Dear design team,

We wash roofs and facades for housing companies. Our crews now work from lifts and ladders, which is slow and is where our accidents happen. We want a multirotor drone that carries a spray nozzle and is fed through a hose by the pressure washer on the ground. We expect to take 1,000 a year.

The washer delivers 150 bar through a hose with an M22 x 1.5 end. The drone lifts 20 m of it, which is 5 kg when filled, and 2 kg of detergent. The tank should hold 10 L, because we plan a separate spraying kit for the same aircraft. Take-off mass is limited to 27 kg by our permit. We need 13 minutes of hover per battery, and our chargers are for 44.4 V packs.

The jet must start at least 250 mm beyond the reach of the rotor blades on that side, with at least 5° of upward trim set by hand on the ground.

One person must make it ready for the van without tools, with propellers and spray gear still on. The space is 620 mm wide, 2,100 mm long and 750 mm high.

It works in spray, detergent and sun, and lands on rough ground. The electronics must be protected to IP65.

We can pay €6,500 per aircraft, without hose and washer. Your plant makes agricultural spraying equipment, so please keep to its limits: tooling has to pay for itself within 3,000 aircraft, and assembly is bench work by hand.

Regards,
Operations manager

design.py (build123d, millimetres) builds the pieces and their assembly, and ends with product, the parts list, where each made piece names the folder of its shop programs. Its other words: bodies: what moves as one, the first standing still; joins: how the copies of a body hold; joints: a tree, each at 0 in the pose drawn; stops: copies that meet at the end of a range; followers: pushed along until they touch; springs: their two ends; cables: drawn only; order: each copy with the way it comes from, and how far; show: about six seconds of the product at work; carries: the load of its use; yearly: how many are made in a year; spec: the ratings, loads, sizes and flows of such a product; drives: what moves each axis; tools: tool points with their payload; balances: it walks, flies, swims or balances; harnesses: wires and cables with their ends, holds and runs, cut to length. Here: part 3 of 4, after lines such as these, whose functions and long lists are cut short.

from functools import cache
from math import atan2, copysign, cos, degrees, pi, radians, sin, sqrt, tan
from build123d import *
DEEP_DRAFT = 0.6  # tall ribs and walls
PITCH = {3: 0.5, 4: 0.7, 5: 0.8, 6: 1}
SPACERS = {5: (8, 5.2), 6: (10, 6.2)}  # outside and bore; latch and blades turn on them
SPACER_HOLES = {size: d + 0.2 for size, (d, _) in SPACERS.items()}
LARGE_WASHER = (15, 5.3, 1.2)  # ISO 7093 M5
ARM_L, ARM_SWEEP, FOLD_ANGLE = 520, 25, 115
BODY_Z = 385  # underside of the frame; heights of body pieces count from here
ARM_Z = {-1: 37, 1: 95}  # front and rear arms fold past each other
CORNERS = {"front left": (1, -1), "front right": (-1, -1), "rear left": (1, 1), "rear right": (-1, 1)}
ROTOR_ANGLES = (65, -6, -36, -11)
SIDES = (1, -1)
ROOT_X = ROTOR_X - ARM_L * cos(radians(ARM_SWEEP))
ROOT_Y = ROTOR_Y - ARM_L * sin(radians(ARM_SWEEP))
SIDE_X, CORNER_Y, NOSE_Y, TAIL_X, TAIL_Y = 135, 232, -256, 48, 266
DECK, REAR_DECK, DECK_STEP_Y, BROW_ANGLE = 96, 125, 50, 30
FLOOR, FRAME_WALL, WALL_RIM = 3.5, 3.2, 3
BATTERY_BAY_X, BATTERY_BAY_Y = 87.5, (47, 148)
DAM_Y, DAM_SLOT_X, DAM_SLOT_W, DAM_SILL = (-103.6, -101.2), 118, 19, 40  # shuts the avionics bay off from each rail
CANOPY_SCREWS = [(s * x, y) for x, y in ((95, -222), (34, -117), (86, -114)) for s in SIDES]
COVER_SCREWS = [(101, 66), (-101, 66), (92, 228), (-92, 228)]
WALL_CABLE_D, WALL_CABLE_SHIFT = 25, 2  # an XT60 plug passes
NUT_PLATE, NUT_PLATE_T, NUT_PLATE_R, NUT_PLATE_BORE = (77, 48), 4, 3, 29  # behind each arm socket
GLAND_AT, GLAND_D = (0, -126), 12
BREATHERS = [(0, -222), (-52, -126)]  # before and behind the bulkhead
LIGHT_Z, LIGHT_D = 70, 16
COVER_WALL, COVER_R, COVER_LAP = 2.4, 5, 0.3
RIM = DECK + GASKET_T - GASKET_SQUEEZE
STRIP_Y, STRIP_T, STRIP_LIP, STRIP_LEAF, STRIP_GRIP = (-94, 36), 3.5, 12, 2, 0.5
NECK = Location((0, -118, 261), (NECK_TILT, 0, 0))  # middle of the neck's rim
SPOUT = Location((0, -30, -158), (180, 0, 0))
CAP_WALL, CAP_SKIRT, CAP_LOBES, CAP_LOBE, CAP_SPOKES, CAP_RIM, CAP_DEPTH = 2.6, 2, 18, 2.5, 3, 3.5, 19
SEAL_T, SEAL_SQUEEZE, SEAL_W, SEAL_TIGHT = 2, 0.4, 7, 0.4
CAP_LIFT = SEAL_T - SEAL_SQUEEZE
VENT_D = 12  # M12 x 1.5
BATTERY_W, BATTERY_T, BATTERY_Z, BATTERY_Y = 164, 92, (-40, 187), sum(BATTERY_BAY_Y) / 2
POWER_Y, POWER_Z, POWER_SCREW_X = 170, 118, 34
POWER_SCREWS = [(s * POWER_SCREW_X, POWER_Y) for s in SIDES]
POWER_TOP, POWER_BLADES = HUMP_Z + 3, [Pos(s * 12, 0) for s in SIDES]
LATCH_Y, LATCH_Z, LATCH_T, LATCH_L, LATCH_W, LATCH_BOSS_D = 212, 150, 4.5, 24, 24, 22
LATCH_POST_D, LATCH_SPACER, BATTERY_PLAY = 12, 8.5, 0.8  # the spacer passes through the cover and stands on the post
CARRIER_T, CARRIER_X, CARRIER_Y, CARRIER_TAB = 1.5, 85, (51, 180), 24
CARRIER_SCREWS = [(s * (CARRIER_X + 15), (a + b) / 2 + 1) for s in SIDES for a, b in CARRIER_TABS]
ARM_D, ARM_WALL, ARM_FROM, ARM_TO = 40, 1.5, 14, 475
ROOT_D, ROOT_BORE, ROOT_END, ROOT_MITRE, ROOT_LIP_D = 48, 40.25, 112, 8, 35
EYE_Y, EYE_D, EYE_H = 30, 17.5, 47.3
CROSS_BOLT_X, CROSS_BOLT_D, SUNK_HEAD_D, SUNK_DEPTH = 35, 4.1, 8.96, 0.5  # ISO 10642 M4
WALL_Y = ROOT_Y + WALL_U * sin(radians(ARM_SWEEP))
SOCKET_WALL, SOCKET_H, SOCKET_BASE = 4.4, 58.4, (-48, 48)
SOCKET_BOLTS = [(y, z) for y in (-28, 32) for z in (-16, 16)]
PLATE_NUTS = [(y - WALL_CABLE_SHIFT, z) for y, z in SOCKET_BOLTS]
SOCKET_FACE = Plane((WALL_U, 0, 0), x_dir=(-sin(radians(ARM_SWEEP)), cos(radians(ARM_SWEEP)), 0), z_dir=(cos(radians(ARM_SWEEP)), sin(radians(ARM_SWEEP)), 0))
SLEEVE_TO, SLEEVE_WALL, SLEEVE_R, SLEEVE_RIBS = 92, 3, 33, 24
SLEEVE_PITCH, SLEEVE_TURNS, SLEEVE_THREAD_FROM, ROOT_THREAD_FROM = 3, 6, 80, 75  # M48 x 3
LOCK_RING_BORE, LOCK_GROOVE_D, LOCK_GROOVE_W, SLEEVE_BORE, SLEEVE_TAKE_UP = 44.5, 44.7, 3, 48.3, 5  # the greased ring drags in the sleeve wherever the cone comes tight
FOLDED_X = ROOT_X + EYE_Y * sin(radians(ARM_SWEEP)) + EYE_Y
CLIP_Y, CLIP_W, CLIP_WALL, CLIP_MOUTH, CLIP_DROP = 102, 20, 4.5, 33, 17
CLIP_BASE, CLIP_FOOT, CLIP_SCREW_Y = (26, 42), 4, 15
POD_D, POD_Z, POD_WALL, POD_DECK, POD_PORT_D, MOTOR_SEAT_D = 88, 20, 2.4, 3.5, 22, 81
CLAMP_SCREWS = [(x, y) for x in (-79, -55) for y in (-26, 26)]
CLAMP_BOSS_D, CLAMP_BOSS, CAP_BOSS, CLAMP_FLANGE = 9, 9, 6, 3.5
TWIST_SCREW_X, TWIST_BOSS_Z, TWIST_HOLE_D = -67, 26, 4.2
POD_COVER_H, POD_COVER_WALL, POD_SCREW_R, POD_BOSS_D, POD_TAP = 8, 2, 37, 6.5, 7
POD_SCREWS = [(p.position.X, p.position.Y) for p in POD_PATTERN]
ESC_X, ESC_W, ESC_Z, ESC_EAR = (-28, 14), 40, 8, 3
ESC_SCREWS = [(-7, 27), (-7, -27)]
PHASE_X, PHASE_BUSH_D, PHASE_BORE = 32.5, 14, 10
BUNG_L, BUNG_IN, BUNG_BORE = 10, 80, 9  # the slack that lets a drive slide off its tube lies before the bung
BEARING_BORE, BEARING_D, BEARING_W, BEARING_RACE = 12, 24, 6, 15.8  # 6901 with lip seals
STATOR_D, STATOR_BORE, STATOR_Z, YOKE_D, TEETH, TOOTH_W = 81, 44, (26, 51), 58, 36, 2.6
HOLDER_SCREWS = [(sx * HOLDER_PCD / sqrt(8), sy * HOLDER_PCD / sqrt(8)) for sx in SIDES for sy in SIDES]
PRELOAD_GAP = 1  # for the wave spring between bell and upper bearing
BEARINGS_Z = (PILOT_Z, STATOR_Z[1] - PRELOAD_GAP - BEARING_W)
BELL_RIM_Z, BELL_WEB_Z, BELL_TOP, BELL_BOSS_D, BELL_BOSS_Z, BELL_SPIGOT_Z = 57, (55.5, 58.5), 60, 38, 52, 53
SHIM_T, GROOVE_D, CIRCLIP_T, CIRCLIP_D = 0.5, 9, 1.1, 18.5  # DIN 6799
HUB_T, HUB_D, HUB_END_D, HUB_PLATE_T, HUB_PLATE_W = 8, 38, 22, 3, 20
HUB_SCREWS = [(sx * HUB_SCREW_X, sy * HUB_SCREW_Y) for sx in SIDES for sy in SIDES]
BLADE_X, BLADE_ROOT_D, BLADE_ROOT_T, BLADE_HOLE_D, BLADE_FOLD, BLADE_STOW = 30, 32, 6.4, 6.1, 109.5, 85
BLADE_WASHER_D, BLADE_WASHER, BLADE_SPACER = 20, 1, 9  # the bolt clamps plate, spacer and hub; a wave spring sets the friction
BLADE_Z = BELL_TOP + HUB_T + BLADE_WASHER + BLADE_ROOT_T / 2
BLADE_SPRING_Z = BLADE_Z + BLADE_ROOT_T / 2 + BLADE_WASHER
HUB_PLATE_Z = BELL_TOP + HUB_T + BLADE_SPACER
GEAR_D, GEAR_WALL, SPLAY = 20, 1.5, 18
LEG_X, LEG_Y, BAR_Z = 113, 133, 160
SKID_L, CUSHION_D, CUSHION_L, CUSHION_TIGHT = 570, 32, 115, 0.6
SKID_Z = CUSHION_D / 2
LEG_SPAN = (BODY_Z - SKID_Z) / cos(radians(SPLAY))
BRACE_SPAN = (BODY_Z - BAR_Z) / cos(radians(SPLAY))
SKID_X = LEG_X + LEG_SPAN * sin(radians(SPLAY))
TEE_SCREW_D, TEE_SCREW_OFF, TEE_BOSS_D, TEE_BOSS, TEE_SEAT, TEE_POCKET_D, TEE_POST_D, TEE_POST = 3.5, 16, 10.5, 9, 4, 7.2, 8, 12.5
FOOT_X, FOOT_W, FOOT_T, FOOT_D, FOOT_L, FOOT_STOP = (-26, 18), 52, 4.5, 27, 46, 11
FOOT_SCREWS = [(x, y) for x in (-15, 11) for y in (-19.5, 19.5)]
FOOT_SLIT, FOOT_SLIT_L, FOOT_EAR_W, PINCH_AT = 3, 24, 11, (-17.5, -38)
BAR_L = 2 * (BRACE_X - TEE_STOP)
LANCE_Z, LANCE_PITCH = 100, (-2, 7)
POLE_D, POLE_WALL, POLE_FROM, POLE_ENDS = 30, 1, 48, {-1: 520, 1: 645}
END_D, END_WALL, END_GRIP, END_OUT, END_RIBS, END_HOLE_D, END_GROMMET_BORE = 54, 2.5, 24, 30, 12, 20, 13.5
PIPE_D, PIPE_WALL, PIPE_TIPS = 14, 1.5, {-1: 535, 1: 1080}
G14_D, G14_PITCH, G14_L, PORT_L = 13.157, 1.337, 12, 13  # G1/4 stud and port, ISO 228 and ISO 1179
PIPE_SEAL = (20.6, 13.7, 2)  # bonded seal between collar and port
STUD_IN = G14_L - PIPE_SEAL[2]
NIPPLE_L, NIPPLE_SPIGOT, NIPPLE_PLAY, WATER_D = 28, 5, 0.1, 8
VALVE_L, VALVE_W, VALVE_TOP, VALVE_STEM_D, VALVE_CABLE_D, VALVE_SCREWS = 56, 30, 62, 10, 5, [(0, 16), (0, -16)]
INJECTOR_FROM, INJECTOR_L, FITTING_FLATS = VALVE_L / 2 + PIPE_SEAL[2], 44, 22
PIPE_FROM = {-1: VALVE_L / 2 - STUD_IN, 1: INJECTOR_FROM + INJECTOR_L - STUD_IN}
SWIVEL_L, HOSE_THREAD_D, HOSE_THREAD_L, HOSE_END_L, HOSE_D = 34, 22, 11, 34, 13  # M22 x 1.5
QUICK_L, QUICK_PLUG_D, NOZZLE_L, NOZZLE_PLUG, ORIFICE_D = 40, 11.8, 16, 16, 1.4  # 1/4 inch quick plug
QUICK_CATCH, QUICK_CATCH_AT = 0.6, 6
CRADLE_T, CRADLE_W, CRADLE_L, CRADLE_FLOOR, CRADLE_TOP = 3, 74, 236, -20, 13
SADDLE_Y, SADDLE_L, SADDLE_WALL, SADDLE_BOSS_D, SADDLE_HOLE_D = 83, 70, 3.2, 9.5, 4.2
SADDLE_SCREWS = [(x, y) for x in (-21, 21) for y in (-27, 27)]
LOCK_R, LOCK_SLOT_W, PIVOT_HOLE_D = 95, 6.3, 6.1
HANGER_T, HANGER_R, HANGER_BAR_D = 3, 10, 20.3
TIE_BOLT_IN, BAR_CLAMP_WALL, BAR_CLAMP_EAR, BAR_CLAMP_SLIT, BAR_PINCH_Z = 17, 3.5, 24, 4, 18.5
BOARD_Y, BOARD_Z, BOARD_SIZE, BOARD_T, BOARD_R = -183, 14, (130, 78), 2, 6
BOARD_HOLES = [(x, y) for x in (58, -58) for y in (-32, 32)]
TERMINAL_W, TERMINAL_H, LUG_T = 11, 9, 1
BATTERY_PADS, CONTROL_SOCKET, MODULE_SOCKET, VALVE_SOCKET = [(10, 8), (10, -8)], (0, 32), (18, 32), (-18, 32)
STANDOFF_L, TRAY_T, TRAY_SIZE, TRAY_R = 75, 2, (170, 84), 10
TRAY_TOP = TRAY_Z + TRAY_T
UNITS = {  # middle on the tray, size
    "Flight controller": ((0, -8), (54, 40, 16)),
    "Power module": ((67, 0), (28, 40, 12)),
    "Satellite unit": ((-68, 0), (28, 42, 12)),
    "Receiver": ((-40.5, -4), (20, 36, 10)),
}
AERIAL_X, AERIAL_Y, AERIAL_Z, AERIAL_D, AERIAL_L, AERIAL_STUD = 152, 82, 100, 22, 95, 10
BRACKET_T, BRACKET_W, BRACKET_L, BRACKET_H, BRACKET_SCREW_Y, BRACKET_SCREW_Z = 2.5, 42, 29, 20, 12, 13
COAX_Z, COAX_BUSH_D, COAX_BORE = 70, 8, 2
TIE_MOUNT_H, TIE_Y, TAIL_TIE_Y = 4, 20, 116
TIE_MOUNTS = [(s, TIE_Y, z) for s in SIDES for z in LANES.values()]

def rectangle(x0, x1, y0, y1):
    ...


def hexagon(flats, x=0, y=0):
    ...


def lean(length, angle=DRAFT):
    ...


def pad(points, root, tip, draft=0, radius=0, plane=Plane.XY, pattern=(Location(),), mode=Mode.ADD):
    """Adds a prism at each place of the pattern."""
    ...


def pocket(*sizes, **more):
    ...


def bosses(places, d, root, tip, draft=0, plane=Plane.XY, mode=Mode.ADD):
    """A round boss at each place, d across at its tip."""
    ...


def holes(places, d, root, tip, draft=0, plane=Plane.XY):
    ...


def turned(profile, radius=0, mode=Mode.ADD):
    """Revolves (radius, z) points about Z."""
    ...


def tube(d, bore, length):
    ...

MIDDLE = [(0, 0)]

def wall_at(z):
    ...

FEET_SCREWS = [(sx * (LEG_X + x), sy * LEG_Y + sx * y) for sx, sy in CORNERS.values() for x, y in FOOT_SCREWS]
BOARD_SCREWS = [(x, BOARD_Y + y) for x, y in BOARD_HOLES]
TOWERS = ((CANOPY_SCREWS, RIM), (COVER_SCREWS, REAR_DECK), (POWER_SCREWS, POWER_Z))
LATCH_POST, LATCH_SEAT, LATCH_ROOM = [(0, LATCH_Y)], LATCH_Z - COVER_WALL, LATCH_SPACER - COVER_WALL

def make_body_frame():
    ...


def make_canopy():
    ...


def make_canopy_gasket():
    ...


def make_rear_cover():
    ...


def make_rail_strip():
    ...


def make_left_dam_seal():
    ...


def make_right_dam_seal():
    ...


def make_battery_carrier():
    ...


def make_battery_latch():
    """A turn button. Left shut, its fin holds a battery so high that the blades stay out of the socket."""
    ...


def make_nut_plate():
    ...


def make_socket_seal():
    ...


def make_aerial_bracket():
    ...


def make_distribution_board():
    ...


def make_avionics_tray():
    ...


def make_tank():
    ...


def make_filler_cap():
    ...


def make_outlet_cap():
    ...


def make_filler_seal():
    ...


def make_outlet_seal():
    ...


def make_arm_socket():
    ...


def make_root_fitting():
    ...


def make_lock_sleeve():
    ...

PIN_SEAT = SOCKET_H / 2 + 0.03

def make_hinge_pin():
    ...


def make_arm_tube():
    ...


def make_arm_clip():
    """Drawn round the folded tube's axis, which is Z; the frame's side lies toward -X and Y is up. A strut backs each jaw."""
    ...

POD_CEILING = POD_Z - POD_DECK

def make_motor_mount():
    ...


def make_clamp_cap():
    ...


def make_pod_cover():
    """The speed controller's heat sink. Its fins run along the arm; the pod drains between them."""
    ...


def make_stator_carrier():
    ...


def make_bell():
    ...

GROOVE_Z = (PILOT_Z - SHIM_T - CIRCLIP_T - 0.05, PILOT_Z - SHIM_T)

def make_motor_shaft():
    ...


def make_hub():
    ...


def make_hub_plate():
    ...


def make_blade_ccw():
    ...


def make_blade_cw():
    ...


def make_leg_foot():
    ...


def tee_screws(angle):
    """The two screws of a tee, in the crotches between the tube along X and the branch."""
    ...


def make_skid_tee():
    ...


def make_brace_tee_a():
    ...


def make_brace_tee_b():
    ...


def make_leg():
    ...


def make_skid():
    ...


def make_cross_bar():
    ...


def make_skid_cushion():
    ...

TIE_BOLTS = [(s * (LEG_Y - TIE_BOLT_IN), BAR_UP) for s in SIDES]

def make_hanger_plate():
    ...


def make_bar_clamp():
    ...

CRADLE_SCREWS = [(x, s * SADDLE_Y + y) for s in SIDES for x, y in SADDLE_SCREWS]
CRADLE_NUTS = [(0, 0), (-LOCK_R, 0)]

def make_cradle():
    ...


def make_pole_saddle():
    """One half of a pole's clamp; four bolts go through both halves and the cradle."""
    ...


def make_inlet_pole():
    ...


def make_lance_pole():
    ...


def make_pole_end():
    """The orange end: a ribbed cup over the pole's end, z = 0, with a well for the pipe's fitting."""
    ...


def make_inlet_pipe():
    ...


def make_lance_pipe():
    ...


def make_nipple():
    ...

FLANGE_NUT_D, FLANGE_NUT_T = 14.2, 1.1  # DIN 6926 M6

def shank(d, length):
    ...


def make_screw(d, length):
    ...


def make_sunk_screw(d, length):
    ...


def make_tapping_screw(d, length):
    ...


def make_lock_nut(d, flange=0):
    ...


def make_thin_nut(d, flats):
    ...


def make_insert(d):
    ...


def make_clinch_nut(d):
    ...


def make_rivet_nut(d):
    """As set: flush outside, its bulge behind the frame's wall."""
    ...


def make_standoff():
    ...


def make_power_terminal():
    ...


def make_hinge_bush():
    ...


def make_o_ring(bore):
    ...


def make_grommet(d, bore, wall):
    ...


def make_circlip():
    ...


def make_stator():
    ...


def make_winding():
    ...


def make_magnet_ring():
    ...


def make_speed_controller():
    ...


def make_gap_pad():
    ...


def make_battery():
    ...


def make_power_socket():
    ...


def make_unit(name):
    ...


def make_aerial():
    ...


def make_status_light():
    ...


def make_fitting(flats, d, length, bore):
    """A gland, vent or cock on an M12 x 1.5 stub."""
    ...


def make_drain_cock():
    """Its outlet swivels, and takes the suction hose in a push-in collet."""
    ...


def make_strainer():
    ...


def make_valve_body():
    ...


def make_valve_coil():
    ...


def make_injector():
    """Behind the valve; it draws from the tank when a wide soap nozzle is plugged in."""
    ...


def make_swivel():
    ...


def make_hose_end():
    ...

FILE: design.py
def ball_catch(z):
    """The ring of balls in the quick socket, and their groove in the plug."""
    r = QUICK_PLUG_D / 2
    return [(r + 0.2, z - 1.8), (r + 0.2, z + 1.8), (r - QUICK_CATCH, z + 0.6), (r - QUICK_CATCH, z - 0.6)]


def make_quick_socket():
    with BuildPart() as part:
        pad(hexagon(FITTING_FLATS), 0, 12)
        turned([(0, 12), (9, 12), (9, 20), (11.5, 21), (11.5, QUICK_L), (0, QUICK_L)])
        holes(MIDDLE, G14_D, 0, PORT_L)
        holes(MIDDLE, QUICK_PLUG_D, QUICK_L, QUICK_L - NOZZLE_PLUG)
        holes(MIDDLE, WATER_D - 2, 0, QUICK_L)
        turned(ball_catch(QUICK_L - QUICK_CATCH_AT))
    return part.part


def make_nozzle():
    with BuildPart() as part:
        turned([(3, -NOZZLE_PLUG), (QUICK_PLUG_D / 2, -NOZZLE_PLUG), (QUICK_PLUG_D / 2, 0), (14, 0), (13, NOZZLE_L), (10, NOZZLE_L), (8, 8), (ORIFICE_D / 2, 8), (ORIFICE_D / 2, 6), (3, 3)])
        pocket(rectangle(-15, 15, -3, 3), NOZZLE_L, 9)
        turned(ball_catch(-QUICK_CATCH_AT), mode=Mode.SUBTRACT)
    return part.part


def make_lock_knob():
    with BuildPart() as part:
        turned([(0, 25), (18, 25), (20, 23), (20, 15), (7, 13), (7, 0), (3, 0), *shank(6, 12)])
        holes([(p.position.X, p.position.Y) for p in PolarLocations(22.5, 7)], 11, 13, 25)
    return part.part


def make_skid_plug():
    with BuildPart() as part:
        bosses(MIDDLE, GEAR_D - 2, 0, 3, 18)
        bosses(MIDDLE, GEAR_D - 2 * GEAR_WALL + 0.04, 0, -12)
        holes(MIDDLE, GEAR_D - 7, 0, -12)
    return part.part


def make_tie_mount():
    with BuildPart() as part:
        pad(rectangle(-7, 7, -7, 7), 0, 1.2, radius=1.5)
        pad(rectangle(-4, 4, -2, 2), 1.2, TIE_MOUNT_H)
        pocket(rectangle(-2.5, 2.5, -2, 2), 1.2, TIE_MOUNT_H - 1.2)
    return part.part


# Where each copy stands. Lists that go by corner follow the order of CORNERS.

UP, DOWN, FLIP = (0, 0, 1), (0, 0, -1), Rot(180, 0, 0)


def aim(point, way, across=None):
    """A place whose Z points that way."""
    return Location(Plane(point, x_dir=across, z_dir=way))


def spread(frames, points=MIDDLE, z=0, turn=Location()):
    """In each frame, a place at each point."""
    return [frame * Pos(x, y, z) * turn for frame in frames for x, y in points]


def inside_wall(s, y, z):
    """The inner end of a hole in a side wall."""
    return BODY * aim((s * (SIDE_X - wall_at(z)), y, z), (-s, 0, 0))


def on_wall(s, y, z):
    """A place that lies flat on the inner face of a side wall, which has draft."""
    return BODY * aim((s * (SIDE_X - wall_at(z)), y, z), (-s, 0, lean(1, DEEP_DRAFT)), (0, 1, 0))


def outside_wall(s, y, z):
    return BODY * aim((s * SIDE_X, y, z), (s, 0, 0))


def on_lance(side, distance, way=1):
    return LANCE * aim((0, side * distance, 0), (0, side * way, 0), (1, 0, 0))


BODY, LANCE = Pos(0, 0, BODY_Z), Pos(0, 0, LANCE_Z)
SIDE_TURN = {1: Location(), -1: Rot(0, 0, 180)}
HEADINGS = [degrees(atan2(sy * sin(radians(ARM_SWEEP)), sx * cos(radians(ARM_SWEEP)))) for sx, sy in CORNERS.values()]
ARMS = [BODY * Location((sx * ROOT_X, sy * ROOT_Y, ARM_Z[sy]), heading) for (sx, sy), heading in zip(CORNERS.values(), HEADINGS)]
FOLDS = [arm * FLIP if sx == sy else arm for arm, (sx, sy) in zip(ARMS, CORNERS.values())]
HINGES = [Pos((fold * Pos(0, EYE_Y)).position) for fold in FOLDS]
ALONG_ARMS = [arm * Rot(0, 90, 0) for arm in ARMS]
PODS = spread(ARMS, [(ARM_L, 0)])
ROTORS = [Location(pod.position, angle) for pod, angle in zip(PODS, ROTOR_ANGLES)]
HANDS = ["CCW" if sx == sy else "CW" for sx, sy in CORNERS.values()]
BLADES = [rotor * SIDE_TURN[s] * Pos(BLADE_X, 0) for rotor in ROTORS for s in SIDES]
CLIPS = [BODY * Pos(sx * FOLDED_X, -sy * CLIP_Y, ARM_Z[sy]) * SIDE_TURN[sx] for sx, sy in CORNERS.values()]
FEET = [BODY * Pos(sx * LEG_X, sy * LEG_Y) * SIDE_TURN[sx] for sx, sy in CORNERS.values()]
LEGS = [foot * Rot(0, -SPLAY, 0) for foot in FEET]
SKID_TEES = [leg * aim((0, 0, -LEG_SPAN), (s, 0, 0), (0, s, 0)) for leg in LEGS for s in SIDES]
BRACE_TEES = {s: [leg * aim((0, 0, -BRACE_SPAN), (0, -s, 0), (0, 0, s)) for leg in LEGS] for s in SIDES}
SKID_ENDS = [aim((sx * SKID_X, sy * SKID_L / 2, SKID_Z), (0, sy, 0)) for sx, sy in CORNERS.values()]

DAM_SEALS = [BODY * Pos(s * DAM_SLOT_X, DAM_Y[0]) * Location(Plane.XZ) for s in SIDES]
WELLS = spread([BODY], CANOPY_SCREWS, RIM + COVER_WALL) + spread([BODY], COVER_SCREWS, REAR_DECK + COVER_WALL)
NIPPLES = [place for s in SIDES for place in (on_lance(s, PIPE_FROM[s]), on_lance(s, PIPE_TIPS[s], -1))]
BRACKETS = [BODY * Pos(s * SIDE_X, AERIAL_Y, AERIAL_Z) * SIDE_TURN[s] for s in SIDES]
BOARD, TRAY = BODY * Pos(0, BOARD_Y, BOARD_Z), BODY * Pos(0, BOARD_Y, TRAY_TOP)
FILLER, OUTLET, LATCH = BODY * NECK * Pos(0, 0, CAP_LIFT), BODY * SPOUT * Pos(0, 0, CAP_LIFT), BODY * Pos(0, LATCH_Y, LATCH_Z)
CRADLE_SIDES = {y: [LANCE * aim((s * CRADLE_W / 2, y, 0), (s, 0, 0)) for s in SIDES] for y, _ in CRADLE_NUTS}
SADDLES = [LANCE * Pos(0, s * SADDLE_Y) for s in SIDES]
HANGER = LANCE * Location(Plane.YZ)
BAR_EARS = [aim((0, s * LEG_Y, BAR_Z + BAR_PINCH_Z), (0, s, 0)) for s in SIDES]
EAR_FACE = BAR_CLAMP_SLIT / 2 + BAR_CLAMP_WALL
WALL_CABLES = [(sx, sy * (WALL_Y - WALL_CABLE_SHIFT), ARM_Z[sy]) for sx, sy in CORNERS.values()]
NUT_PLATES = [on_wall(*at) for at in WALL_CABLES]
SOCKET_SEATS = spread([fold * Location(SOCKET_FACE) for fold in FOLDS], SOCKET_BOLTS, SOCKET_WALL)
INJECTOR = on_lance(1, INJECTOR_FROM)
WASHER_T = 1.6  # M6 and M8

PLACES = {
    "Body frame": [BODY],
    "Insert M3": [p for points, z in (*TOWERS, (BOARD_SCREWS, BOARD_Z)) for p in spread([BODY], points, z)],
    "Insert M4": spread([BODY], FEET_SCREWS + CARRIER_SCREWS, 0, FLIP),
    "Insert M5": spread([BODY], LATCH_POST, LATCH_SEAT),
    "Left dam seal": DAM_SEALS[:1],
    "Right dam seal": DAM_SEALS[1:],
    "Arm grommet": [inside_wall(*at) for at in WALL_CABLES],
    "Canopy gasket": [BODY],
    "Canopy": [BODY],
    "Rear cover": [BODY],
    "Cover washer": WELLS,
    "Cover screw": spread(WELLS, z=0.5),
    "Rail strip": [BODY * Pos(s * SIDE_X, sum(STRIP_Y) / 2, DECK) * SIDE_TURN[s] * Rot(90, 0, 0) for s in SIDES],
    "Tie mount": [on_wall(*at) for at in TIE_MOUNTS]
    + [BODY * aim((s * (BATTERY_BAY_X + FRAME_WALL), TAIL_TIE_Y, DECK), (s, 0, lean(1, DEEP_DRAFT)), (0, 1, 0)) for s in SIDES],
    "Cable gland": spread([BODY], [GLAND_AT], 0, FLIP),
    "Gland nut": spread([BODY], [GLAND_AT], FLOOR),
    "Breather": spread([BODY], BREATHERS, 0, FLIP),
    "Breather nut": spread([BODY], BREATHERS, FLOOR),
    "Status light": [BODY * aim((0, TAIL_Y + lean(LIGHT_Z + 15 - DECK), LIGHT_Z), (0, 1, 0))],
    "Battery carrier": [BODY],
    "Carrier screw": spread([BODY], CARRIER_SCREWS, -CARRIER_T, FLIP),
    "Battery": [BODY * Pos(0, BATTERY_Y)],
    "Power socket": [BODY * Pos(0, POWER_Y)],
    "Power socket screw": spread([BODY], POWER_SCREWS, POWER_Z + 3),
    "Socket seal": [BODY * Pos(0, POWER_Y, POWER_TOP)],
    "Battery latch": [LATCH],
    "Latch spacer": spread([BODY], LATCH_POST, LATCH_SEAT),
    "Latch spring": spread([LATCH], z=LATCH_T),
    "Latch washer": spread([LATCH], z=LATCH_ROOM),
    "Latch screw": spread([LATCH], z=LATCH_ROOM + LARGE_WASHER[2]),
    "Distribution board": [BOARD],
    "Power terminal": spread([BOARD], BATTERY_PADS, BOARD_T),
    "Terminal screw": spread([BOARD], BATTERY_PADS, BOARD_T + TERMINAL_H + LUG_T),
    "Standoff": spread([BOARD], BOARD_HOLES, BOARD_T),
    "Avionics tray": spread([TRAY], z=-TRAY_T),
    "Tray screw": spread([TRAY], BOARD_HOLES),
    **{name: spread([TRAY], [middle]) for name, (middle, _) in UNITS.items()},
    "Aerial bracket": BRACKETS,
    "Bracket screw": [b * aim((BRACKET_T, s * BRACKET_SCREW_Y, BRACKET_SCREW_Z), (1, 0, 0)) for b in BRACKETS for s in SIDES],
    "Bracket nut": [outside_wall(sx, AERIAL_Y + s * BRACKET_SCREW_Y, AERIAL_Z + BRACKET_SCREW_Z) for sx in SIDES for s in SIDES],
    "Aerial": spread(BRACKETS, [(AERIAL_X - SIDE_X, 0)]),
    "Aerial nut": spread(BRACKETS, [(AERIAL_X - SIDE_X, 0)], -BRACKET_T, FLIP),
    "Coax grommet": [outside_wall(s, AERIAL_Y, COAX_Z) for s in SIDES],
    "Tank": [BODY],
    "Filler cap": [FILLER],
    "Filler seal": spread([FILLER], z=-SEAL_T),
    "Vent": spread([FILLER], z=CAP_WALL),
    "Vent nut": [FILLER * FLIP],
    "Outlet cap": [OUTLET],
    "Outlet seal": spread([OUTLET], z=-SEAL_T),
    "Drain cock": spread([OUTLET], z=CAP_WALL),
    "Strainer": [OUTLET * FLIP],
    "Arm socket": FOLDS,
    "Socket washer": SOCKET_SEATS,
    "Socket bolt": spread(SOCKET_SEATS, z=LARGE_WASHER[2]),
    "Nut plate": NUT_PLATES,
    "Socket nut": spread(NUT_PLATES, PLATE_NUTS, NUT_PLATE_T),
    "Hinge pin": spread(HINGES, z=PIN_SEAT),
    "Pin washer": spread(HINGES, z=-PIN_SEAT, turn=FLIP),
    "Pin nut": spread(HINGES, z=-PIN_SEAT - WASHER_T, turn=FLIP),
    "Hinge bush": [hinge * turn * Pos(0, 0, EYE_H / 2) for hinge in HINGES for turn in (Location(), FLIP)],
    "Root fitting": FOLDS,
    "Cross bolt": [fold * aim((CROSS_BOLT_X, SUNK_DEPTH - ROOT_D / 2, 0), (0, -1, 0)) for fold in FOLDS],
    "Cross nut": [fold * aim((CROSS_BOLT_X, ROOT_D / 2, 0), (0, 1, 0)) for fold in FOLDS],
    "Lock sleeve": ALONG_ARMS,
    "Lock ring": spread(ALONG_ARMS, z=ROOT_THREAD_FROM - LOCK_GROOVE_W / 2),
    "Arm tube": ARMS,
    "Cable bung": spread(ALONG_ARMS, z=ARM_TO - BUNG_L - BUNG_IN),
    "Arm clip": spread(CLIPS, turn=Rot(90, 0, 0)),
    "Clip screw": [clip * aim((SIDE_X - FOLDED_X + CLIP_FOOT + 0.07, s * CLIP_SCREW_Y, -CLIP_DROP), (1, 0, 0)) for clip in CLIPS for s in SIDES],
    "Clip nut": [outside_wall(sx, -sy * CLIP_Y + s * CLIP_SCREW_Y, ARM_Z[sy] - CLIP_DROP) for sx, sy in CORNERS.values() for s in SIDES],
    "Motor mount": PODS,
    "Clamp cap": spread(PODS, turn=FLIP),
    "Clamp screw": spread(PODS, CLAMP_SCREWS, -CAP_BOSS, FLIP),
    "Twist screw": spread(PODS, [(TWIST_SCREW_X, 0)], TWIST_BOSS_Z),
    "Phase grommet": spread(PODS, [(PHASE_X, 0)], POD_Z),
    "Speed controller": PODS,
    "Controller screw": spread(PODS, ESC_SCREWS, ESC_Z - ESC_EAR, FLIP),
    "Gap pad": spread(PODS, z=-POD_Z),
    "Pod cover": spread(PODS, z=-POD_Z, turn=FLIP),
    "Pod screw": spread(PODS, POD_SCREWS, -POD_Z - POD_COVER_WALL, FLIP),
    "Stator carrier": PODS,
    "Motor screw": spread(PODS, HOLDER_SCREWS, POD_CEILING, FLIP),
    "Stator": PODS,
    "Winding": PODS,
    "Bearing outer ring": [pod * Pos(0, 0, z) for pod in PODS for z in BEARINGS_Z],
    "Bearing inner ring": [rotor * Pos(0, 0, z) for rotor in ROTORS for z in BEARINGS_Z],
    "Bearing spring": spread(ROTORS, z=STATOR_Z[1] - PRELOAD_GAP),
    "Magnet ring": ROTORS,
    "Bell": ROTORS,
    "Motor shaft": ROTORS,
    "Shaft shim": spread(ROTORS, z=GROOVE_Z[1]),
    "Shaft clip": spread(ROTORS, z=GROOVE_Z[1] - CIRCLIP_T),
    "Hub": spread(ROTORS, z=BELL_TOP),
    "Hub screw": spread(ROTORS, HUB_SCREWS, BELL_TOP + HUB_T),
    "Blade spacer": spread(BLADES, z=BELL_TOP + HUB_T),
    "Blade washer": [blade * Pos(0, 0, z) for blade in BLADES for z in (BELL_TOP + HUB_T, BLADE_SPRING_Z - BLADE_WASHER)],
    "Blade spring": spread(BLADES, z=BLADE_SPRING_Z),
    **{f"Blade {hand}": spread([blade for k, blade in enumerate(BLADES) if HANDS[k // 2] == hand], z=BLADE_Z) for hand in ("CW", "CCW")},
    "Hub plate": spread(ROTORS, z=HUB_PLATE_Z),
    "Blade bolt": spread(BLADES, z=HUB_PLATE_Z + HUB_PLATE_T),
    "Leg foot": LEGS,
    "Foot screw": spread(FEET, FOOT_SCREWS, -FOOT_T, FLIP),
    "Pinch screw": [leg * aim((PINCH_AT[0], FOOT_EAR_W / 2 + 0.1, PINCH_AT[1]), (0, 1, 0)) for leg in LEGS],
    "Pinch nut": [leg * aim((PINCH_AT[0], -FOOT_EAR_W / 2 - 0.1, PINCH_AT[1]), (0, -1, 0), UP) for leg in LEGS],
    "Leg": spread(LEGS, z=-FOOT_STOP, turn=FLIP),
    "Cross bar": [aim((-BAR_L / 2, s * LEG_Y, BAR_Z), (1, 0, 0), (0, 1, 0)) for s in SIDES],
    "Brace tee A": BRACE_TEES[1],
    "Brace tee B": BRACE_TEES[-1],
    "Skid tee": SKID_TEES,
    "Tee screw": [p for tees, angle in ((BRACE_TEES[1], 90 - SPLAY), (BRACE_TEES[-1], 90 + SPLAY), (SKID_TEES, 90)) for p in spread(tees, tee_screws(angle)[:1], TEE_SEAT)],
    "Skid": [aim((s * SKID_X, -SKID_L / 2, SKID_Z), (0, 1, 0), (s, 0, lean(1, SPLAY))) for s in SIDES],
    "Skid cushion": spread(SKID_ENDS, z=-CUSHION_L),
    "Skid plug": SKID_ENDS,
    "Hanger plate": [HANGER * Pos(0, 0, z) for z in (CRADLE_W / 2, -CRADLE_W / 2 - HANGER_T)],
    "Bar clamp": [aim((0, s * LEG_Y, BAR_Z), (-s, 0, 0), (0, -s, 0)) for s in SIDES],
    "Bar screw": spread(BAR_EARS, z=EAR_FACE),
    "Bar nut": spread(BAR_EARS, z=-EAR_FACE, turn=FLIP),
    "Tie bolt": spread([HANGER], TIE_BOLTS, CRADLE_W / 2 + HANGER_T),
    "Tie nut": spread([HANGER], TIE_BOLTS, -CRADLE_W / 2 - HANGER_T, FLIP),
    "Cradle": [LANCE],
    "Cradle nut": spread(CRADLE_SIDES[0] + CRADLE_SIDES[-LOCK_R], z=-CRADLE_T, turn=FLIP),
    "Pivot washer": spread(CRADLE_SIDES[0], z=HANGER_T),
    "Pivot screw": spread(CRADLE_SIDES[0], z=HANGER_T + WASHER_T),
    "Lock knob": spread(CRADLE_SIDES[-LOCK_R], z=HANGER_T),
    "Pole saddle": spread(SADDLES, turn=FLIP) + SADDLES,
    "Saddle bolt": spread(SADDLES, SADDLE_SCREWS, -CRADLE_FLOOR),
    "Saddle nut": spread([LANCE], CRADLE_SCREWS, CRADLE_FLOOR - CRADLE_T, FLIP),
    "Valve body": [LANCE],
    "Valve coil": [LANCE],
    "Valve screw": spread([LANCE], VALVE_SCREWS, CRADLE_FLOOR - CRADLE_T, FLIP),
    "Lance pole": [on_lance(1, POLE_FROM)],
    "Inlet pole": [on_lance(-1, POLE_FROM)],
    "Pole end": [on_lance(s, POLE_ENDS[s]) for s in SIDES],
    "Lance pipe": [on_lance(1, PIPE_FROM[1] + NIPPLE_L)],
    "Inlet pipe": [on_lance(-1, PIPE_FROM[-1] + NIPPLE_L)],
    "Nipple": NIPPLES,
    "Injector": [INJECTOR],
    "Pipe seal": spread(NIPPLES, z=STUD_IN) + spread([INJECTOR], z=-PIPE_SEAL[2]),
    "Pipe grommet": [on_lance(1, POLE_ENDS[1] + END_WALL)],
    "Quick socket": [on_lance(1, PIPE_TIPS[1] - STUD_IN)],
    "Nozzle": [on_lance(1, PIPE_TIPS[1] - STUD_IN + QUICK_L)],
    "Swivel": [on_lance(-1, PIPE_TIPS[-1] - STUD_IN)],
    "Hose end": [on_lance(-1, PIPE_TIPS[-1] - STUD_IN + SWIVEL_L + HOSE_THREAD_L)],
}


def placed(name, piece):
    return [place * piece for place in PLACES[name]]


if __name__ == "__main__":
    assembly = Compound(children=[
        *placed("Body frame", make_body_frame()),  # Body frame
        *placed("Insert M3", make_insert(3)),  # Insert M3
        *placed("Insert M4", make_insert(4)),  # Insert M4
        *placed("Insert M5", make_insert(5)),  # Insert M5
        *placed("Left dam seal", make_left_dam_seal()),  # Left dam seal
        *placed("Right dam seal", make_right_dam_seal()),  # Right dam seal
        *placed("Arm grommet", make_grommet(WALL_CABLE_D, BUNG_BORE, WALL_RIM)),  # Arm grommet
        *placed("Canopy gasket", make_canopy_gasket()),  # Canopy gasket
        *placed("Canopy", make_canopy()),  # Canopy
        *placed("Rear cover", make_rear_cover()),  # Rear cover
        *placed("Cover washer", tube(7, 3.2, 0.5)),  # Cover washer
        *placed("Cover screw", make_screw(3, 8)),  # Cover screw
        *placed("Rail strip", make_rail_strip()),  # Rail strip
        *placed("Tie mount", make_tie_mount()),  # Tie mount
        *placed("Cable gland", make_fitting(15, 16.8, 22, VALVE_CABLE_D)),  # Cable gland
        *placed("Gland nut", make_thin_nut(GLAND_D, 18)),  # Gland nut
        *placed("Breather", make_fitting(17, 18, 10, 3)),  # Breather
        *placed("Breather nut", make_thin_nut(VENT_D, 18)),  # Breather nut
        *placed("Status light", make_status_light()),  # Status light
        *placed("Battery carrier", make_battery_carrier()),  # Battery carrier
        *placed("Carrier screw", make_screw(4, 10)),  # Carrier screw
        *placed("Battery", make_battery()),  # Battery
        *placed("Power socket", make_power_socket()),  # Power socket
        *placed("Power socket screw", make_screw(3, 8)),  # Power socket screw
        *placed("Socket seal", make_socket_seal()),  # Socket seal
        *placed("Battery latch", make_battery_latch()),  # Battery latch
        *placed("Latch spacer", tube(*SPACERS[5], LATCH_SPACER)),  # Latch spacer
        *placed("Latch spring", tube(13, SPACER_HOLES[5], LATCH_ROOM - LATCH_T)),  # Latch spring
        *placed("Latch washer", tube(*LARGE_WASHER)),  # Latch washer
        *placed("Latch screw", make_screw(5, 18)),  # Latch screw
        *placed("Distribution board", make_distribution_board()),  # Distribution board
        *placed("Power terminal", make_power_terminal()),  # Power terminal
        *placed("Terminal screw", make_screw(5, 8)),  # Terminal screw
        *placed("Standoff", make_standoff()),  # Standoff
        *placed("Avionics tray", make_avionics_tray()),  # Avionics tray
        *placed("Tray screw", make_screw(3, 8)),  # Tray screw
        *placed("Flight controller", make_unit("Flight controller")),  # Flight controller
        *placed("Power module", make_unit("Power module")),  # Power module
        *placed("Receiver", make_unit("Receiver")),  # Receiver
        *placed("Satellite unit", make_unit("Satellite unit")),  # Satellite unit
        *placed("Aerial bracket", make_aerial_bracket()),  # Aerial bracket
        *placed("Bracket screw", make_screw(3, 12)),  # Bracket screw
        *placed("Bracket nut", make_rivet_nut(3)),  # Bracket nut
        *placed("Aerial", make_aerial()),  # Aerial
        *placed("Aerial nut", make_thin_nut(AERIAL_STUD, 16)),  # Aerial nut
        *placed("Coax grommet", make_grommet(COAX_BUSH_D, COAX_BORE, FRAME_WALL)),  # Coax grommet
        *placed("Tank", make_tank()),  # Tank
        *placed("Filler cap", make_filler_cap()),  # Filler cap
        *placed("Filler seal", make_filler_seal()),  # Filler seal
        *placed("Vent", make_fitting(17, 18, 10, 3)),  # Vent
        *placed("Vent nut", make_thin_nut(VENT_D, 18)),  # Vent nut
        *placed("Outlet cap", make_outlet_cap()),  # Outlet cap
        *placed("Outlet seal", make_outlet_seal()),  # Outlet seal
        *placed("Drain cock", make_drain_cock()),  # Drain cock
        *placed("Strainer", make_strainer()),  # Strainer
        *placed("Arm socket", make_arm_socket()),  # Arm socket
        *placed("Socket washer", tube(*LARGE_WASHER)),  # Socket washer
        *placed("Socket bolt", make_screw(5, 18)),  # Socket bolt
        *placed("Nut plate", make_nut_plate()),  # Nut plate
        *placed("Socket nut", make_clinch_nut(5)),  # Socket nut
        *placed("Hinge pin", make_hinge_pin()),  # Hinge pin
        *placed("Pin washer", tube(16, 8.4, WASHER_T)),  # Pin washer
        *placed("Pin nut", make_lock_nut(6, FLANGE_NUT_T)),  # Pin nut
        *placed("Hinge bush", make_hinge_bush()),  # Hinge bush
        *placed("Root fitting", make_root_fitting()),  # Root fitting
        *placed("Cross bolt", make_sunk_screw(4, 55)),  # Cross bolt
        *placed("Cross nut", make_lock_nut(4)),  # Cross nut
        *placed("Lock sleeve", make_lock_sleeve()),  # Lock sleeve
        *placed("Lock ring", make_o_ring(LOCK_RING_BORE)),  # Lock ring
        *placed("Arm tube", make_arm_tube()),  # Arm tube
        *placed("Cable bung", tube(ARM_D - 2 * ARM_WALL + 0.6, BUNG_BORE, BUNG_L)),  # Cable bung
        *placed("Arm clip", make_arm_clip()),  # Arm clip
        *placed("Clip screw", make_screw(4, 16)),  # Clip screw
        *placed("Clip nut", make_rivet_nut(4)),  # Clip nut
        *placed("Motor mount", make_motor_mount()),  # Motor mount
        *placed("Clamp cap", make_clamp_cap()),  # Clamp cap
        *placed("Clamp screw", make_screw(4, 14)),  # Clamp screw
        *placed("Twist screw", make_screw(4, 8)),  # Twist screw
        *placed("Phase grommet", make_grommet(PHASE_BUSH_D, PHASE_BORE, POD_DECK)),  # Phase grommet
        *placed("Speed controller", make_speed_controller()),  # Speed controller
        *placed("Controller screw", make_screw(3, 8)),  # Controller screw
        *placed("Gap pad", make_gap_pad()),  # Gap pad
        *placed("Pod cover", make_pod_cover()),  # Pod cover
        *placed("Pod screw", make_screw(3, 8)),  # Pod screw
        *placed("Stator carrier", make_stator_carrier()),  # Stator carrier
        *placed("Motor screw", make_screw(4, 12)),  # Motor screw
        *placed("Stator", make_stator()),  # Stator
        *placed("Winding", make_winding()),  # Winding
        *placed("Bearing outer ring", tube(BEARING_D, BEARING_RACE + 0.2, BEARING_W)),  # Bearing outer ring
        *placed("Bearing inner ring", tube(BEARING_RACE, BEARING_BORE, BEARING_W)),  # Bearing inner ring
        *placed("Bearing spring", tube(BEARING_RACE, BEARING_BORE + 0.2, PRELOAD_GAP)),  # Bearing spring
        *placed("Magnet ring", make_magnet_ring()),  # Magnet ring
        *placed("Bell", make_bell()),  # Bell
        *placed("Motor shaft", make_motor_shaft()),  # Motor shaft
        *placed("Shaft shim", tube(BEARING_RACE, BEARING_BORE + 0.1, SHIM_T)),  # Shaft shim
        *placed("Shaft clip", make_circlip()),  # Shaft clip
        *placed("Hub", make_hub()),  # Hub
        *placed("Hub screw", make_screw(4, 14)),  # Hub screw
        *placed("Blade spacer", tube(*SPACERS[6], BLADE_SPACER)),  # Blade spacer
        *placed("Blade washer", tube(BLADE_WASHER_D, SPACER_HOLES[6], BLADE_WASHER)),  # Blade washer
        *placed("Blade spring", tube(18, SPACER_HOLES[6], HUB_PLATE_Z - BLADE_SPRING_Z)),  # Blade spring
        *placed("Blade CW", make_blade_cw()),  # Blade CW
        *placed("Blade CCW", make_blade_ccw()),  # Blade CCW
        *placed("Hub plate", make_hub_plate()),  # Hub plate
        *placed("Blade bolt", make_screw(6, 20)),  # Blade bolt
        *placed("Leg foot", make_leg_foot()),  # Leg foot
        *placed("Foot screw", make_screw(4, 12)),  # Foot screw
        *placed("Pinch screw", make_screw(4, 18)),  # Pinch screw
        *placed("Pinch nut", make_lock_nut(4)),  # Pinch nut
        *placed("Leg", make_leg()),  # Leg
        *placed("Cross bar", make_cross_bar()),  # Cross bar
        *placed("Brace tee A", make_brace_tee_a()),  # Brace tee A
        *placed("Brace tee B", make_brace_tee_b()),  # Brace tee B
        *placed("Skid tee", make_skid_tee()),  # Skid tee
        *placed("Tee screw", make_tapping_screw(TEE_SCREW_D, 16)),  # Tee screw
        *placed("Skid", make_skid()),  # Skid
        *placed("Skid cushion", make_skid_cushion()),  # Skid cushion
        *placed("Skid plug", make_skid_plug()),  # Skid plug
        *placed("Hanger plate", make_hanger_plate()),  # Hanger plate
        *placed("Bar clamp", make_bar_clamp()),  # Bar clamp
        *placed("Bar screw", make_screw(4, 18)),  # Bar screw
        *placed("Bar nut", make_lock_nut(4)),  # Bar nut
        *placed("Tie bolt", make_screw(5, 90)),  # Tie bolt
        *placed("Tie nut", make_lock_nut(5)),  # Tie nut
        *placed("Cradle", make_cradle()),  # Cradle
        *placed("Cradle nut", make_clinch_nut(6)),  # Cradle nut
        *placed("Pivot washer", tube(12, 6.4, WASHER_T)),  # Pivot washer
        *placed("Pivot screw", make_screw(6, 12)),  # Pivot screw
        *placed("Lock knob", make_lock_knob()),  # Lock knob
        *placed("Pole saddle", make_pole_saddle()),  # Pole saddle
        *placed("Saddle bolt", make_screw(4, 50)),  # Saddle bolt
        *placed("Saddle nut", make_lock_nut(4)),  # Saddle nut
        *placed("Valve body", make_valve_body()),  # Valve body
        *placed("Valve coil", make_valve_coil()),  # Valve coil
        *placed("Valve screw", make_screw(4, 10)),  # Valve screw
        *placed("Lance pole", make_lance_pole()),  # Lance pole
        *placed("Inlet pole", make_inlet_pole()),  # Inlet pole
        *placed("Pole end", make_pole_end()),  # Pole end
        *placed("Lance pipe", make_lance_pipe()),  # Lance pipe
        *placed("Inlet pipe", make_inlet_pipe()),  # Inlet pipe
        *placed("Nipple", make_nipple()),  # Nipple
        *placed("Injector", make_injector()),  # Injector
        *placed("Pipe seal", tube(*PIPE_SEAL)),  # Pipe seal
        *placed("Pipe grommet", make_grommet(END_HOLE_D, END_GROMMET_BORE, END_WALL)),  # Pipe grommet
        *placed("Quick socket", make_quick_socket()),  # Quick socket
        *placed("Nozzle", make_nozzle()),  # Nozzle
        *placed("Swivel", make_swivel()),  # Swivel
        *placed("Hose end", make_hose_end()),  # Hose end
    ])


# The product

def made(folder, material, finish, **more):
    return {"folder": folder, "material": material, "finish": finish, **more}


def bought(name, material, finish, grams, *threads):
    return {"bought": name, "material": material, "finish": finish, "grams": grams, **({"threads": list(threads)} if threads else {})}


def point(frame, x=0, y=0, z=0):
    return [round(v, 4) for v in (frame * Pos(x, y, z)).position]


def direction(frame, x=0, y=0, z=1):
    return [round(v, 6) for v in (frame * Pos(x, y, z)).position - frame.position]


def thread(male, d, start, end, pitch=None, frame=Location()):
    return {"male": male, "d": d, "pitch": pitch or PITCH[d], "from": point(frame, z=start), "to": point(frame, z=end)}


NYLON, ALLOY, SHEET = "PA6-GF30", "aluminium 6061-T6", "aluminium 5052-H32"
BLACK, ANODISED = "black plastic", "black anodised"
MOTOR = "frameless outrunner motor 8125, 100 rpm/V, 44.4 V 2500 W"
VALVE = "solenoid valve G1/4 250 bar, normally shut, coil 48 V 10 W"
VALVE_THREADS = [*[thread(False, G14_D, VALVE_L / 2, VALVE_L / 2 - PORT_L, G14_PITCH, Rot(s * 90, 0, 0)) for s in SIDES], thread(True, VALVE_STEM_D, VALVE_TOP - 2, VALVE_TOP + 7, 1),
                 *[thread(False, 4, CRADLE_FLOOR, CRADLE_FLOOR + 10, frame=Pos(x, y)) for x, y in VALVE_SCREWS]]

PIECES = {
    "Body frame": made("body_frame", NYLON, BLACK),
    "Insert M3": {"bought": "INSERT M3x5"},
    "Insert M4": {"bought": "INSERT M4x8"},
    "Insert M5": {"bought": "INSERT M5x9"},
    "Left dam seal": made("left_dam_seal", "rubber EPDM", "black rubber"),
    "Right dam seal": made("right_dam_seal", "rubber EPDM", "black rubber"),
    "Arm grommet": bought("slit push-in grommet 25 x 9", "rubber EPDM", "black rubber", 2.2),
    "Canopy gasket": made("canopy_gasket", "rubber EPDM", "black rubber"),  # Shore 30 A
    "Canopy": made("canopy", "ASA", "white plastic"),
    "Rear cover": made("rear_cover", "ASA", "white plastic"),
    "Cover washer": {"bought": "NYLON M3"},  # seals the screw in its well
    "Cover screw": {"bought": "ISO4762 M3x8 A2"},

    "Rail strip": made("rail_strip", "rubber EPDM", "black rubber"),
    "Tie mount": bought("adhesive cable tie mount 14 x 14", "PA6", "black plastic", 0.5),
    "Cable gland": {"bought": "GLAND M12"},
    "Gland nut": {"bought": "ISO4035 M12x1.5 A2"},
    "Breather": bought("breather drain M12 x 1.5, IP66, with face seal", "PA6", "black plastic", 3, thread(True, VENT_D, 0, -8, 1.5)),  # also the barometer's static port
    "Breather nut": bought("castellated nylon nut M12 x 1.5", "PA6", "black plastic", 1, thread(False, VENT_D, 0, 6, 1.5)),
    "Status light": bought("LED status light 5 V 1 W, IP67", "PC", "clear", 9),
    "Battery carrier": made("battery_carrier", SHEET, ANODISED),
    "Carrier screw": {"bought": "ISO4762 M4x10 A2 with threadlocker"},
    "Battery": bought("hard-cased lithium battery 12S 44.4 V 16 Ah, 15C and 30C for seconds, with keyed two-pole plug, protection board, fuse and thermistor", "PC-ABS", "black plastic", 4300),
    "Power socket": bought("blade battery socket 60 V 150 A, 300 A for seconds, with pre-charge contact and potted leads", "PA6-GF30", "black plastic", 70),
    "Power socket screw": {"bought": "ISO4762 M3x8 A2 with threadlocker"},
    "Socket seal": made("socket_seal", "foam", "black foam"),  # closed-cell EPDM, self-adhesive
    "Battery latch": made("battery_latch", NYLON, BLACK),
    "Latch spacer": bought("spacer 5.2 x 8 x 8.5", "stainless steel 304", "stainless steel", 2),
    "Latch spring": bought("wave spring 8.2 x 13 x 0.25, 3 turns of 2.5 waves crest to crest, free height 2.4, 30 N at 1.5", "stainless spring steel 301", "stainless steel", 0.5),
    "Latch washer": bought("large washer 5.3 x 15 x 1.2 A2", "stainless steel 304", "stainless steel", 1.5),
    "Latch screw": {"bought": "ISO4762 M5x18 A2 with nylon patch"},
    "Distribution board": made("distribution_board", "FR4", BLACK),
    "Power terminal": bought("tinned solder-in power terminal M5, 160 A", "brass C360", "tin", 6, thread(False, 5, TERMINAL_H, -BOARD_T - 1)),
    "Terminal screw": {"bought": "ISO4762 M5x8 A2 with threadlocker"},
    "Standoff": bought("hexagon spacer M3 x 75, male and female", "aluminium", "aluminium", 5, thread(True, 3, 0, -7), thread(False, 3, STANDOFF_L, STANDOFF_L - 9)),
    "Avionics tray": made("avionics_tray", "phenolic laminate", BLACK),
    "Tray screw": {"bought": "ISO4762 M3x8 A2 with threadlocker"},
    "Flight controller": bought("flight controller 5 V 3 W with inertial unit and barometer", "aluminium", "dark grey paint", 87),
    "Power module": bought("power module 60 V to 5 V 3 A with voltage sense", "aluminium", "dark grey paint", 40),
    "Receiver": bought("radio receiver 2.4 GHz 5 V 1 W, S.BUS, with built-in aerials", "ABS", "black plastic", 20),
    "Satellite unit": bought("RTK GNSS receiver 5 V 1 W with heading from two aerials", "ABS", "black plastic", 45),
    "Aerial bracket": made("aerial_bracket", SHEET, ANODISED),
    "Bracket screw": {"bought": "ISO4762 M3x12 A2 with threadlocker"},
    "Bracket nut": {**bought("thin-head blind rivet nut M3 A2", "stainless steel 304", "stainless steel", 0.8, thread(False, 3, -5, -9)), "set": True},
    "Aerial": bought("bulkhead GNSS helix aerial with coax lead", "ABS", "black plastic", 30, thread(True, AERIAL_STUD, 0, -10, 0.75)),
    "Aerial nut": {"bought": "ISO4035 M10x0.75 A2"},
    "Coax grommet": bought("push-in grommet 8 x 2", "rubber EPDM", "black rubber", 0.3),
    "Tank": made("tank", "HDPE", "#dfe6df plastic"),
    "Filler cap": made("filler_cap", "PP", BLACK),
    "Filler seal": made("filler_seal", "rubber EPDM", "black rubber"),
    "Vent": bought("membrane vent M12 x 1.5 with face seal", "PA6", "black plastic", 3, thread(True, VENT_D, 0, -8, 1.5)),
    "Vent nut": bought("nylon locknut M12 x 1.5", "PA6", "black plastic", 1, thread(False, VENT_D, 0, 6, 1.5)),
    "Outlet cap": made("outlet_cap", "PP", BLACK),
    "Outlet seal": made("outlet_seal", "rubber EPDM", "black rubber"),
    "Drain cock": bought("drain cock M12 x 1.5 with face seal and swivelling 6 mm push-in elbow", "PP", "black plastic", 9, thread(True, VENT_D, 0, -8, 1.5)),
    "Strainer": bought("screw-on suction strainer M12 x 1.5", "PP", "white plastic", 3, thread(False, VENT_D, 0, 6, 1.5)),
    "Arm socket": made("arm_socket", NYLON, BLACK),
    "Socket washer": bought("large washer 5.3 x 15 x 1.2 A2", "stainless steel 304", "stainless steel", 1.5),
    "Socket bolt": {"bought": "ISO4762 M5x18 A2 with threadlocker"},
    "Nut plate": made("nut_plate", ALLOY, ANODISED),
    "Socket nut": {"bought": "CLINCH M5"},  # stainless
    "Hinge pin": made("hinge_pin", "stainless steel 303", "stainless steel"),
    "Pin washer": bought("washer 8.4 x 16 x 1.6 A2", "stainless steel 304", "stainless steel", 1.8),
    "Pin nut": bought("flanged locknut DIN 6926 M6 A2", "stainless steel 304", "stainless steel", 3.5, thread(False, 6, 0, 6.3)),
    "Hinge bush": bought("flanged polymer plain bush 8 x 10 x 10", "acetal (POM)", "#d8c878 plastic", 0.6),
    "Root fitting": made("root_fitting", NYLON, BLACK, threads=[thread(True, ROOT_D, ROOT_THREAD_FROM, ROOT_END, SLEEVE_PITCH, Rot(0, 90, 0))]),
    "Cross bolt": {"bought": "ISO10642 M4x55 A2"},
    "Cross nut": {"bought": "ISO10511 M4x0.7 A2"},
    "Lock sleeve": made("lock_sleeve", NYLON, BLACK, threads=[thread(False, ROOT_D, SLEEVE_THREAD_FROM, SLEEVE_TO, SLEEVE_PITCH)]),
    "Lock ring": {"bought": "ORING 44.5x2"},  # with silicone grease
    "Arm tube": made("arm_tube", ALLOY, ANODISED),
    "Cable bung": bought("slit ribbed cable plug 37 x 10", "rubber EPDM", "black rubber", 11),
    "Arm clip": made("arm_clip", "TPU", BLACK),  # Shore 64 D
    "Clip screw": {"bought": "ISO4762 M4x16 A2 with threadlocker"},
    "Clip nut": {**bought("sealed thin-head blind rivet nut M4 A2", "stainless steel 304", "stainless steel", 1.3, thread(False, 4, -6, -11)), "set": True},
    "Motor mount": made("motor_mount", "aluminium A380", "black paint"),
    "Clamp cap": made("clamp_cap", "aluminium A380", "black paint"),
    "Clamp screw": {"bought": "ISO4762 M4x14 A2 with threadlocker"},
    "Twist screw": {"bought": "ISO4762 M4x8 A2 with threadlocker"},
    "Phase grommet": bought("push-in grommet 14 x 10", "rubber EPDM", "black rubber", 0.5),
    "Speed controller": bought("potted sensorless FOC motor controller 12S 80 A", "aluminium", "dark grey paint", 75),
    "Controller screw": {"bought": "ISO4762 M3x8 A2 with threadlocker"},
    "Gap pad": bought("self-adhesive thermal gap pad 42 x 40 x 1.25, 3 W/m K", "silicone", "grey rubber", 5),
    "Pod cover": made("pod_cover", "aluminium A380", "black paint"),
    "Pod screw": {"bought": "ISO4762 M3x8 A2 with threadlocker"},
    "Stator carrier": made("stator_carrier", ALLOY, ANODISED),
    "Motor screw": {"bought": "ISO4762 M4x12 A2 with threadlocker"},
    "Stator": bought(MOTOR, "electrical steel M270-35A", "steel", 312),
    "Winding": bought(MOTOR, "copper", "copper", 130),
    "Bearing outer ring": {"bought": "BEARING 6901"},  # 2RS C3, with lip seals
    "Bearing inner ring": {"bought": "BEARING 6901"},
    "Bearing spring": bought("wave spring 12.2 x 15.8 x 0.25, 3 turns of 3.5 waves crest to crest, free height 2.2, 40 N at 1", "stainless spring steel 301", "stainless steel", 0.5),
    "Magnet ring": bought(MOTOR, "mild steel S235", "black paint", 175),
    "Bell": made("bell", "aluminium A380", "black paint"),
    "Motor shaft": made("motor_shaft", "stainless steel 420", "stainless steel"),
    "Shaft shim": bought("shim ring 12 x 15.8 x 0.5", "stainless steel 304", "stainless steel", 0.3),
    "Shaft clip": {"bought": "DIN6799 9"},  # stainless
    "Hub": made("hub", ALLOY, ANODISED),
    "Hub screw": {"bought": "ISO4762 M4x14 A2 with threadlocker"},
    "Blade spacer": bought("spacer 6.2 x 10 x 9", "stainless steel 304", "stainless steel", 3.4),
    "Blade washer": bought("nylon friction washer 10.2 x 20 x 1", "PA6", "black plastic", 0.3),
    "Blade spring": bought("wave spring 10.2 x 18 x 0.25, free height 1.8, 100 N at 0.6", "stainless spring steel 301", "stainless steel", 0.3),
    "Blade CW": made("blade_cw", NYLON, BLACK),  # paired by moment to 20 g mm; each rotor is then balanced with its bell
    "Blade CCW": made("blade_ccw", NYLON, BLACK),
    "Hub plate": made("hub_plate", ALLOY, ANODISED),
    "Blade bolt": {"bought": "ISO4762 M6x20 A2 with threadlocker"},
    "Leg foot": made("leg_foot", NYLON, BLACK),
    "Foot screw": {"bought": "ISO4762 M4x12 A2 with threadlocker"},
    "Pinch screw": {"bought": "ISO4762 M4x18 A2"},
    "Pinch nut": {"bought": "ISO10511 M4x0.7 A2"},
    "Leg": made("leg", ALLOY, ANODISED),
    "Cross bar": made("cross_bar", ALLOY, ANODISED),
    "Brace tee A": made("brace_tee_a", NYLON, BLACK),
    "Brace tee B": made("brace_tee_b", NYLON, BLACK),
    "Skid tee": made("skid_tee", NYLON, BLACK),
    "Tee screw": {"bought": "TAPPING 3.5x16 A2"},
    "Skid": made("skid", ALLOY, ANODISED),
    "Skid cushion": made("skid_cushion", "foam", "black foam"),
    "Skid plug": bought("ribbed tube plug 20", "LDPE", "black plastic", 2),
    "Hanger plate": made("hanger_plate", ALLOY, ANODISED),
    "Bar clamp": made("bar_clamp", "aluminium 6063-T6", ANODISED),
    "Bar screw": {"bought": "ISO4762 M4x18 A2"},
    "Bar nut": {"bought": "ISO10511 M4x0.7 A2"},
    "Tie bolt": {"bought": "ISO4762 M5x90 A2"},
    "Tie nut": {"bought": "ISO10511 M5x0.8 A2"},
    "Cradle": made("cradle", SHEET, ANODISED),
    "Cradle nut": {"bought": "CLINCH M6"},  # stainless
    "Pivot washer": {"bought": "NYLON M6"},
    "Pivot screw": {"bought": "ISO4762 M6x12 A2 with threadlocker"},
    "Lock knob": bought("star knob screw DIN 6336 40, stainless stud M6 x 12", "PA6-GF30", "black plastic", 20, thread(True, 6, 0, -12)),
    "Pole saddle": made("pole_saddle", NYLON, BLACK),
    "Saddle bolt": {"bought": "ISO4762 M4x50 A2"},
    "Saddle nut": {"bought": "ISO10511 M4x0.7 A2"},
    "Valve body": bought(VALVE, "stainless steel 316", "stainless steel", 280, *VALVE_THREADS),
    "Valve coil": bought(VALVE, "PBT-GF30", "#1f6fb5 plastic", 130, thread(False, VALVE_STEM_D, VALVE_TOP, VALVE_TOP + 7, 1)),
    "Valve screw": {"bought": "ISO4762 M4x10 A2 with threadlocker"},
    "Lance pole": made("lance_pole", ALLOY, ANODISED),
    "Inlet pole": made("inlet_pole", ALLOY, ANODISED),
    "Pole end": made("pole_end", "ASA", "#f4502a plastic"),
    "Lance pipe": made("lance_pipe", "stainless steel 316", "stainless steel"),
    "Inlet pipe": made("inlet_pipe", "stainless steel 316", "stainless steel"),
    "Nipple": made("nipple", "stainless steel 316", "stainless steel"),
    "Injector": bought("detergent injector G1/4 250 bar with check valve, metering screw and swivelling 6 mm push-in port", "stainless steel 303", "stainless steel", 120,
                       thread(True, G14_D, 0, -G14_L, G14_PITCH), thread(False, G14_D, INJECTOR_L, INJECTOR_L - PORT_L, G14_PITCH)),
    "Pipe seal": bought("self-centring bonded sealing washer G1/4, 13.7 x 20.6 x 2, with EPDM lip", "stainless steel 316", "stainless steel", 2),
    "Pipe grommet": bought("slit grommet 20 x 13.5", "rubber EPDM", "black rubber", 0.7),
    "Quick socket": bought("1/4 inch quick socket with ball catch, G1/4, 250 bar", "stainless steel 303", "stainless steel", 65, thread(False, G14_D, 0, PORT_L, G14_PITCH)),
    "Nozzle": bought("25 degree fan nozzle on a 1/4 inch quick plug, 250 bar", "stainless steel 303", "dark grey plastic", 18),
    "Swivel": bought("hose swivel 250 bar, G1/4 to M22 x 1.5", "stainless steel 303", "stainless steel", 70, thread(False, G14_D, 0, PORT_L, G14_PITCH),
                     thread(True, HOSE_THREAD_D, SWIVEL_L, SWIVEL_L + HOSE_THREAD_L, 1.5)),
    "Hose end": bought("crimped M22 x 1.5 end of a DN8 pressure hose, 250 bar", "stainless steel 303", "black plastic", 55, thread(False, HOSE_THREAD_D, 0, -9, 1.5)),
}


def every(*names):
    return [f"{name}-{k + 1}" for name in names for k in range(len(PLACES[name]))]


def share(index, *names, of=len(CORNERS)):
    """The copies of these pieces that belong to one corner, or to one of so many equal sets."""
    return [copy for name in names for k, copy in enumerate(every(name)) if k * of // len(PLACES[name]) == index]


def blades_of(corner):
    return share(corner // 2, f"Blade {HANDS[corner]}", of=2)


def place_of(copy):
    name, _, number = copy.rpartition("-")
    return PLACES[name][int(number) - 1]


def put(copies, way=UP, travel=30):
    """Steps that bring each copy in from that side of its own frame; copies that come the same way share a step."""
    ways = {}
    for copy in copies:
        ways.setdefault((copy.rpartition("-")[0], *direction(place_of(copy), *way)), []).append(copy)
    return [{"put": same, "from": list(key[1:]), "travel": travel} for key, same in ways.items()]


def together(copies, way, travel=30):
    return [{"put": copies, "from": list(way), "travel": travel}]


def group(name, first, steps):
    return [{"group": name, "steps": [{"put": first}, *steps]}]


def joined(kind, firsts, seconds):
    """Joins each of the first copies to its share of the second."""
    return [[copy, seconds[k * len(seconds) // len(firsts)], kind] for k, copy in enumerate(firsts)]


ARM_PIECES = ("Root fitting", "Lock ring", "Hinge bush", "Cross bolt", "Cross nut", "Arm tube", "Cable bung", "Motor mount", "Clamp cap", "Clamp screw", "Twist screw", "Phase grommet",
              "Speed controller", "Controller screw", "Gap pad", "Pod cover", "Pod screw", "Stator carrier", "Motor screw", "Stator", "Winding", "Bearing outer ring")
ROTOR_PIECES = ("Bell", "Magnet ring", "Motor shaft", "Bearing inner ring", "Bearing spring", "Shaft shim", "Shaft clip",
                "Hub", "Hub screw", "Blade spacer", "Blade washer", "Blade spring", "Hub plate", "Blade bolt")
BODIES = {
    "frame": ["Body frame-1"],
    "lance": every("Cradle", "Cradle nut", "Pivot washer", "Pivot screw", "Lock knob", "Pole saddle", "Saddle bolt", "Saddle nut", "Valve body", "Valve coil", "Valve screw",
                   "Lance pole", "Inlet pole", "Pole end", "Lance pipe", "Inlet pipe", "Nipple", "Injector", "Pipe seal", "Pipe grommet", "Quick socket", "Nozzle", "Swivel", "Hose end"),
    "tank": ["Tank-1"],
    "outlet cap": every("Outlet cap", "Outlet seal", "Drain cock", "Strainer"),
    "filler cap": every("Filler cap", "Filler seal", "Vent", "Vent nut"),
    "battery": ["Battery-1"],
    "latch": ["Battery latch-1"],
}
CAPS = {"filler": FILLER, "outlet": OUTLET}
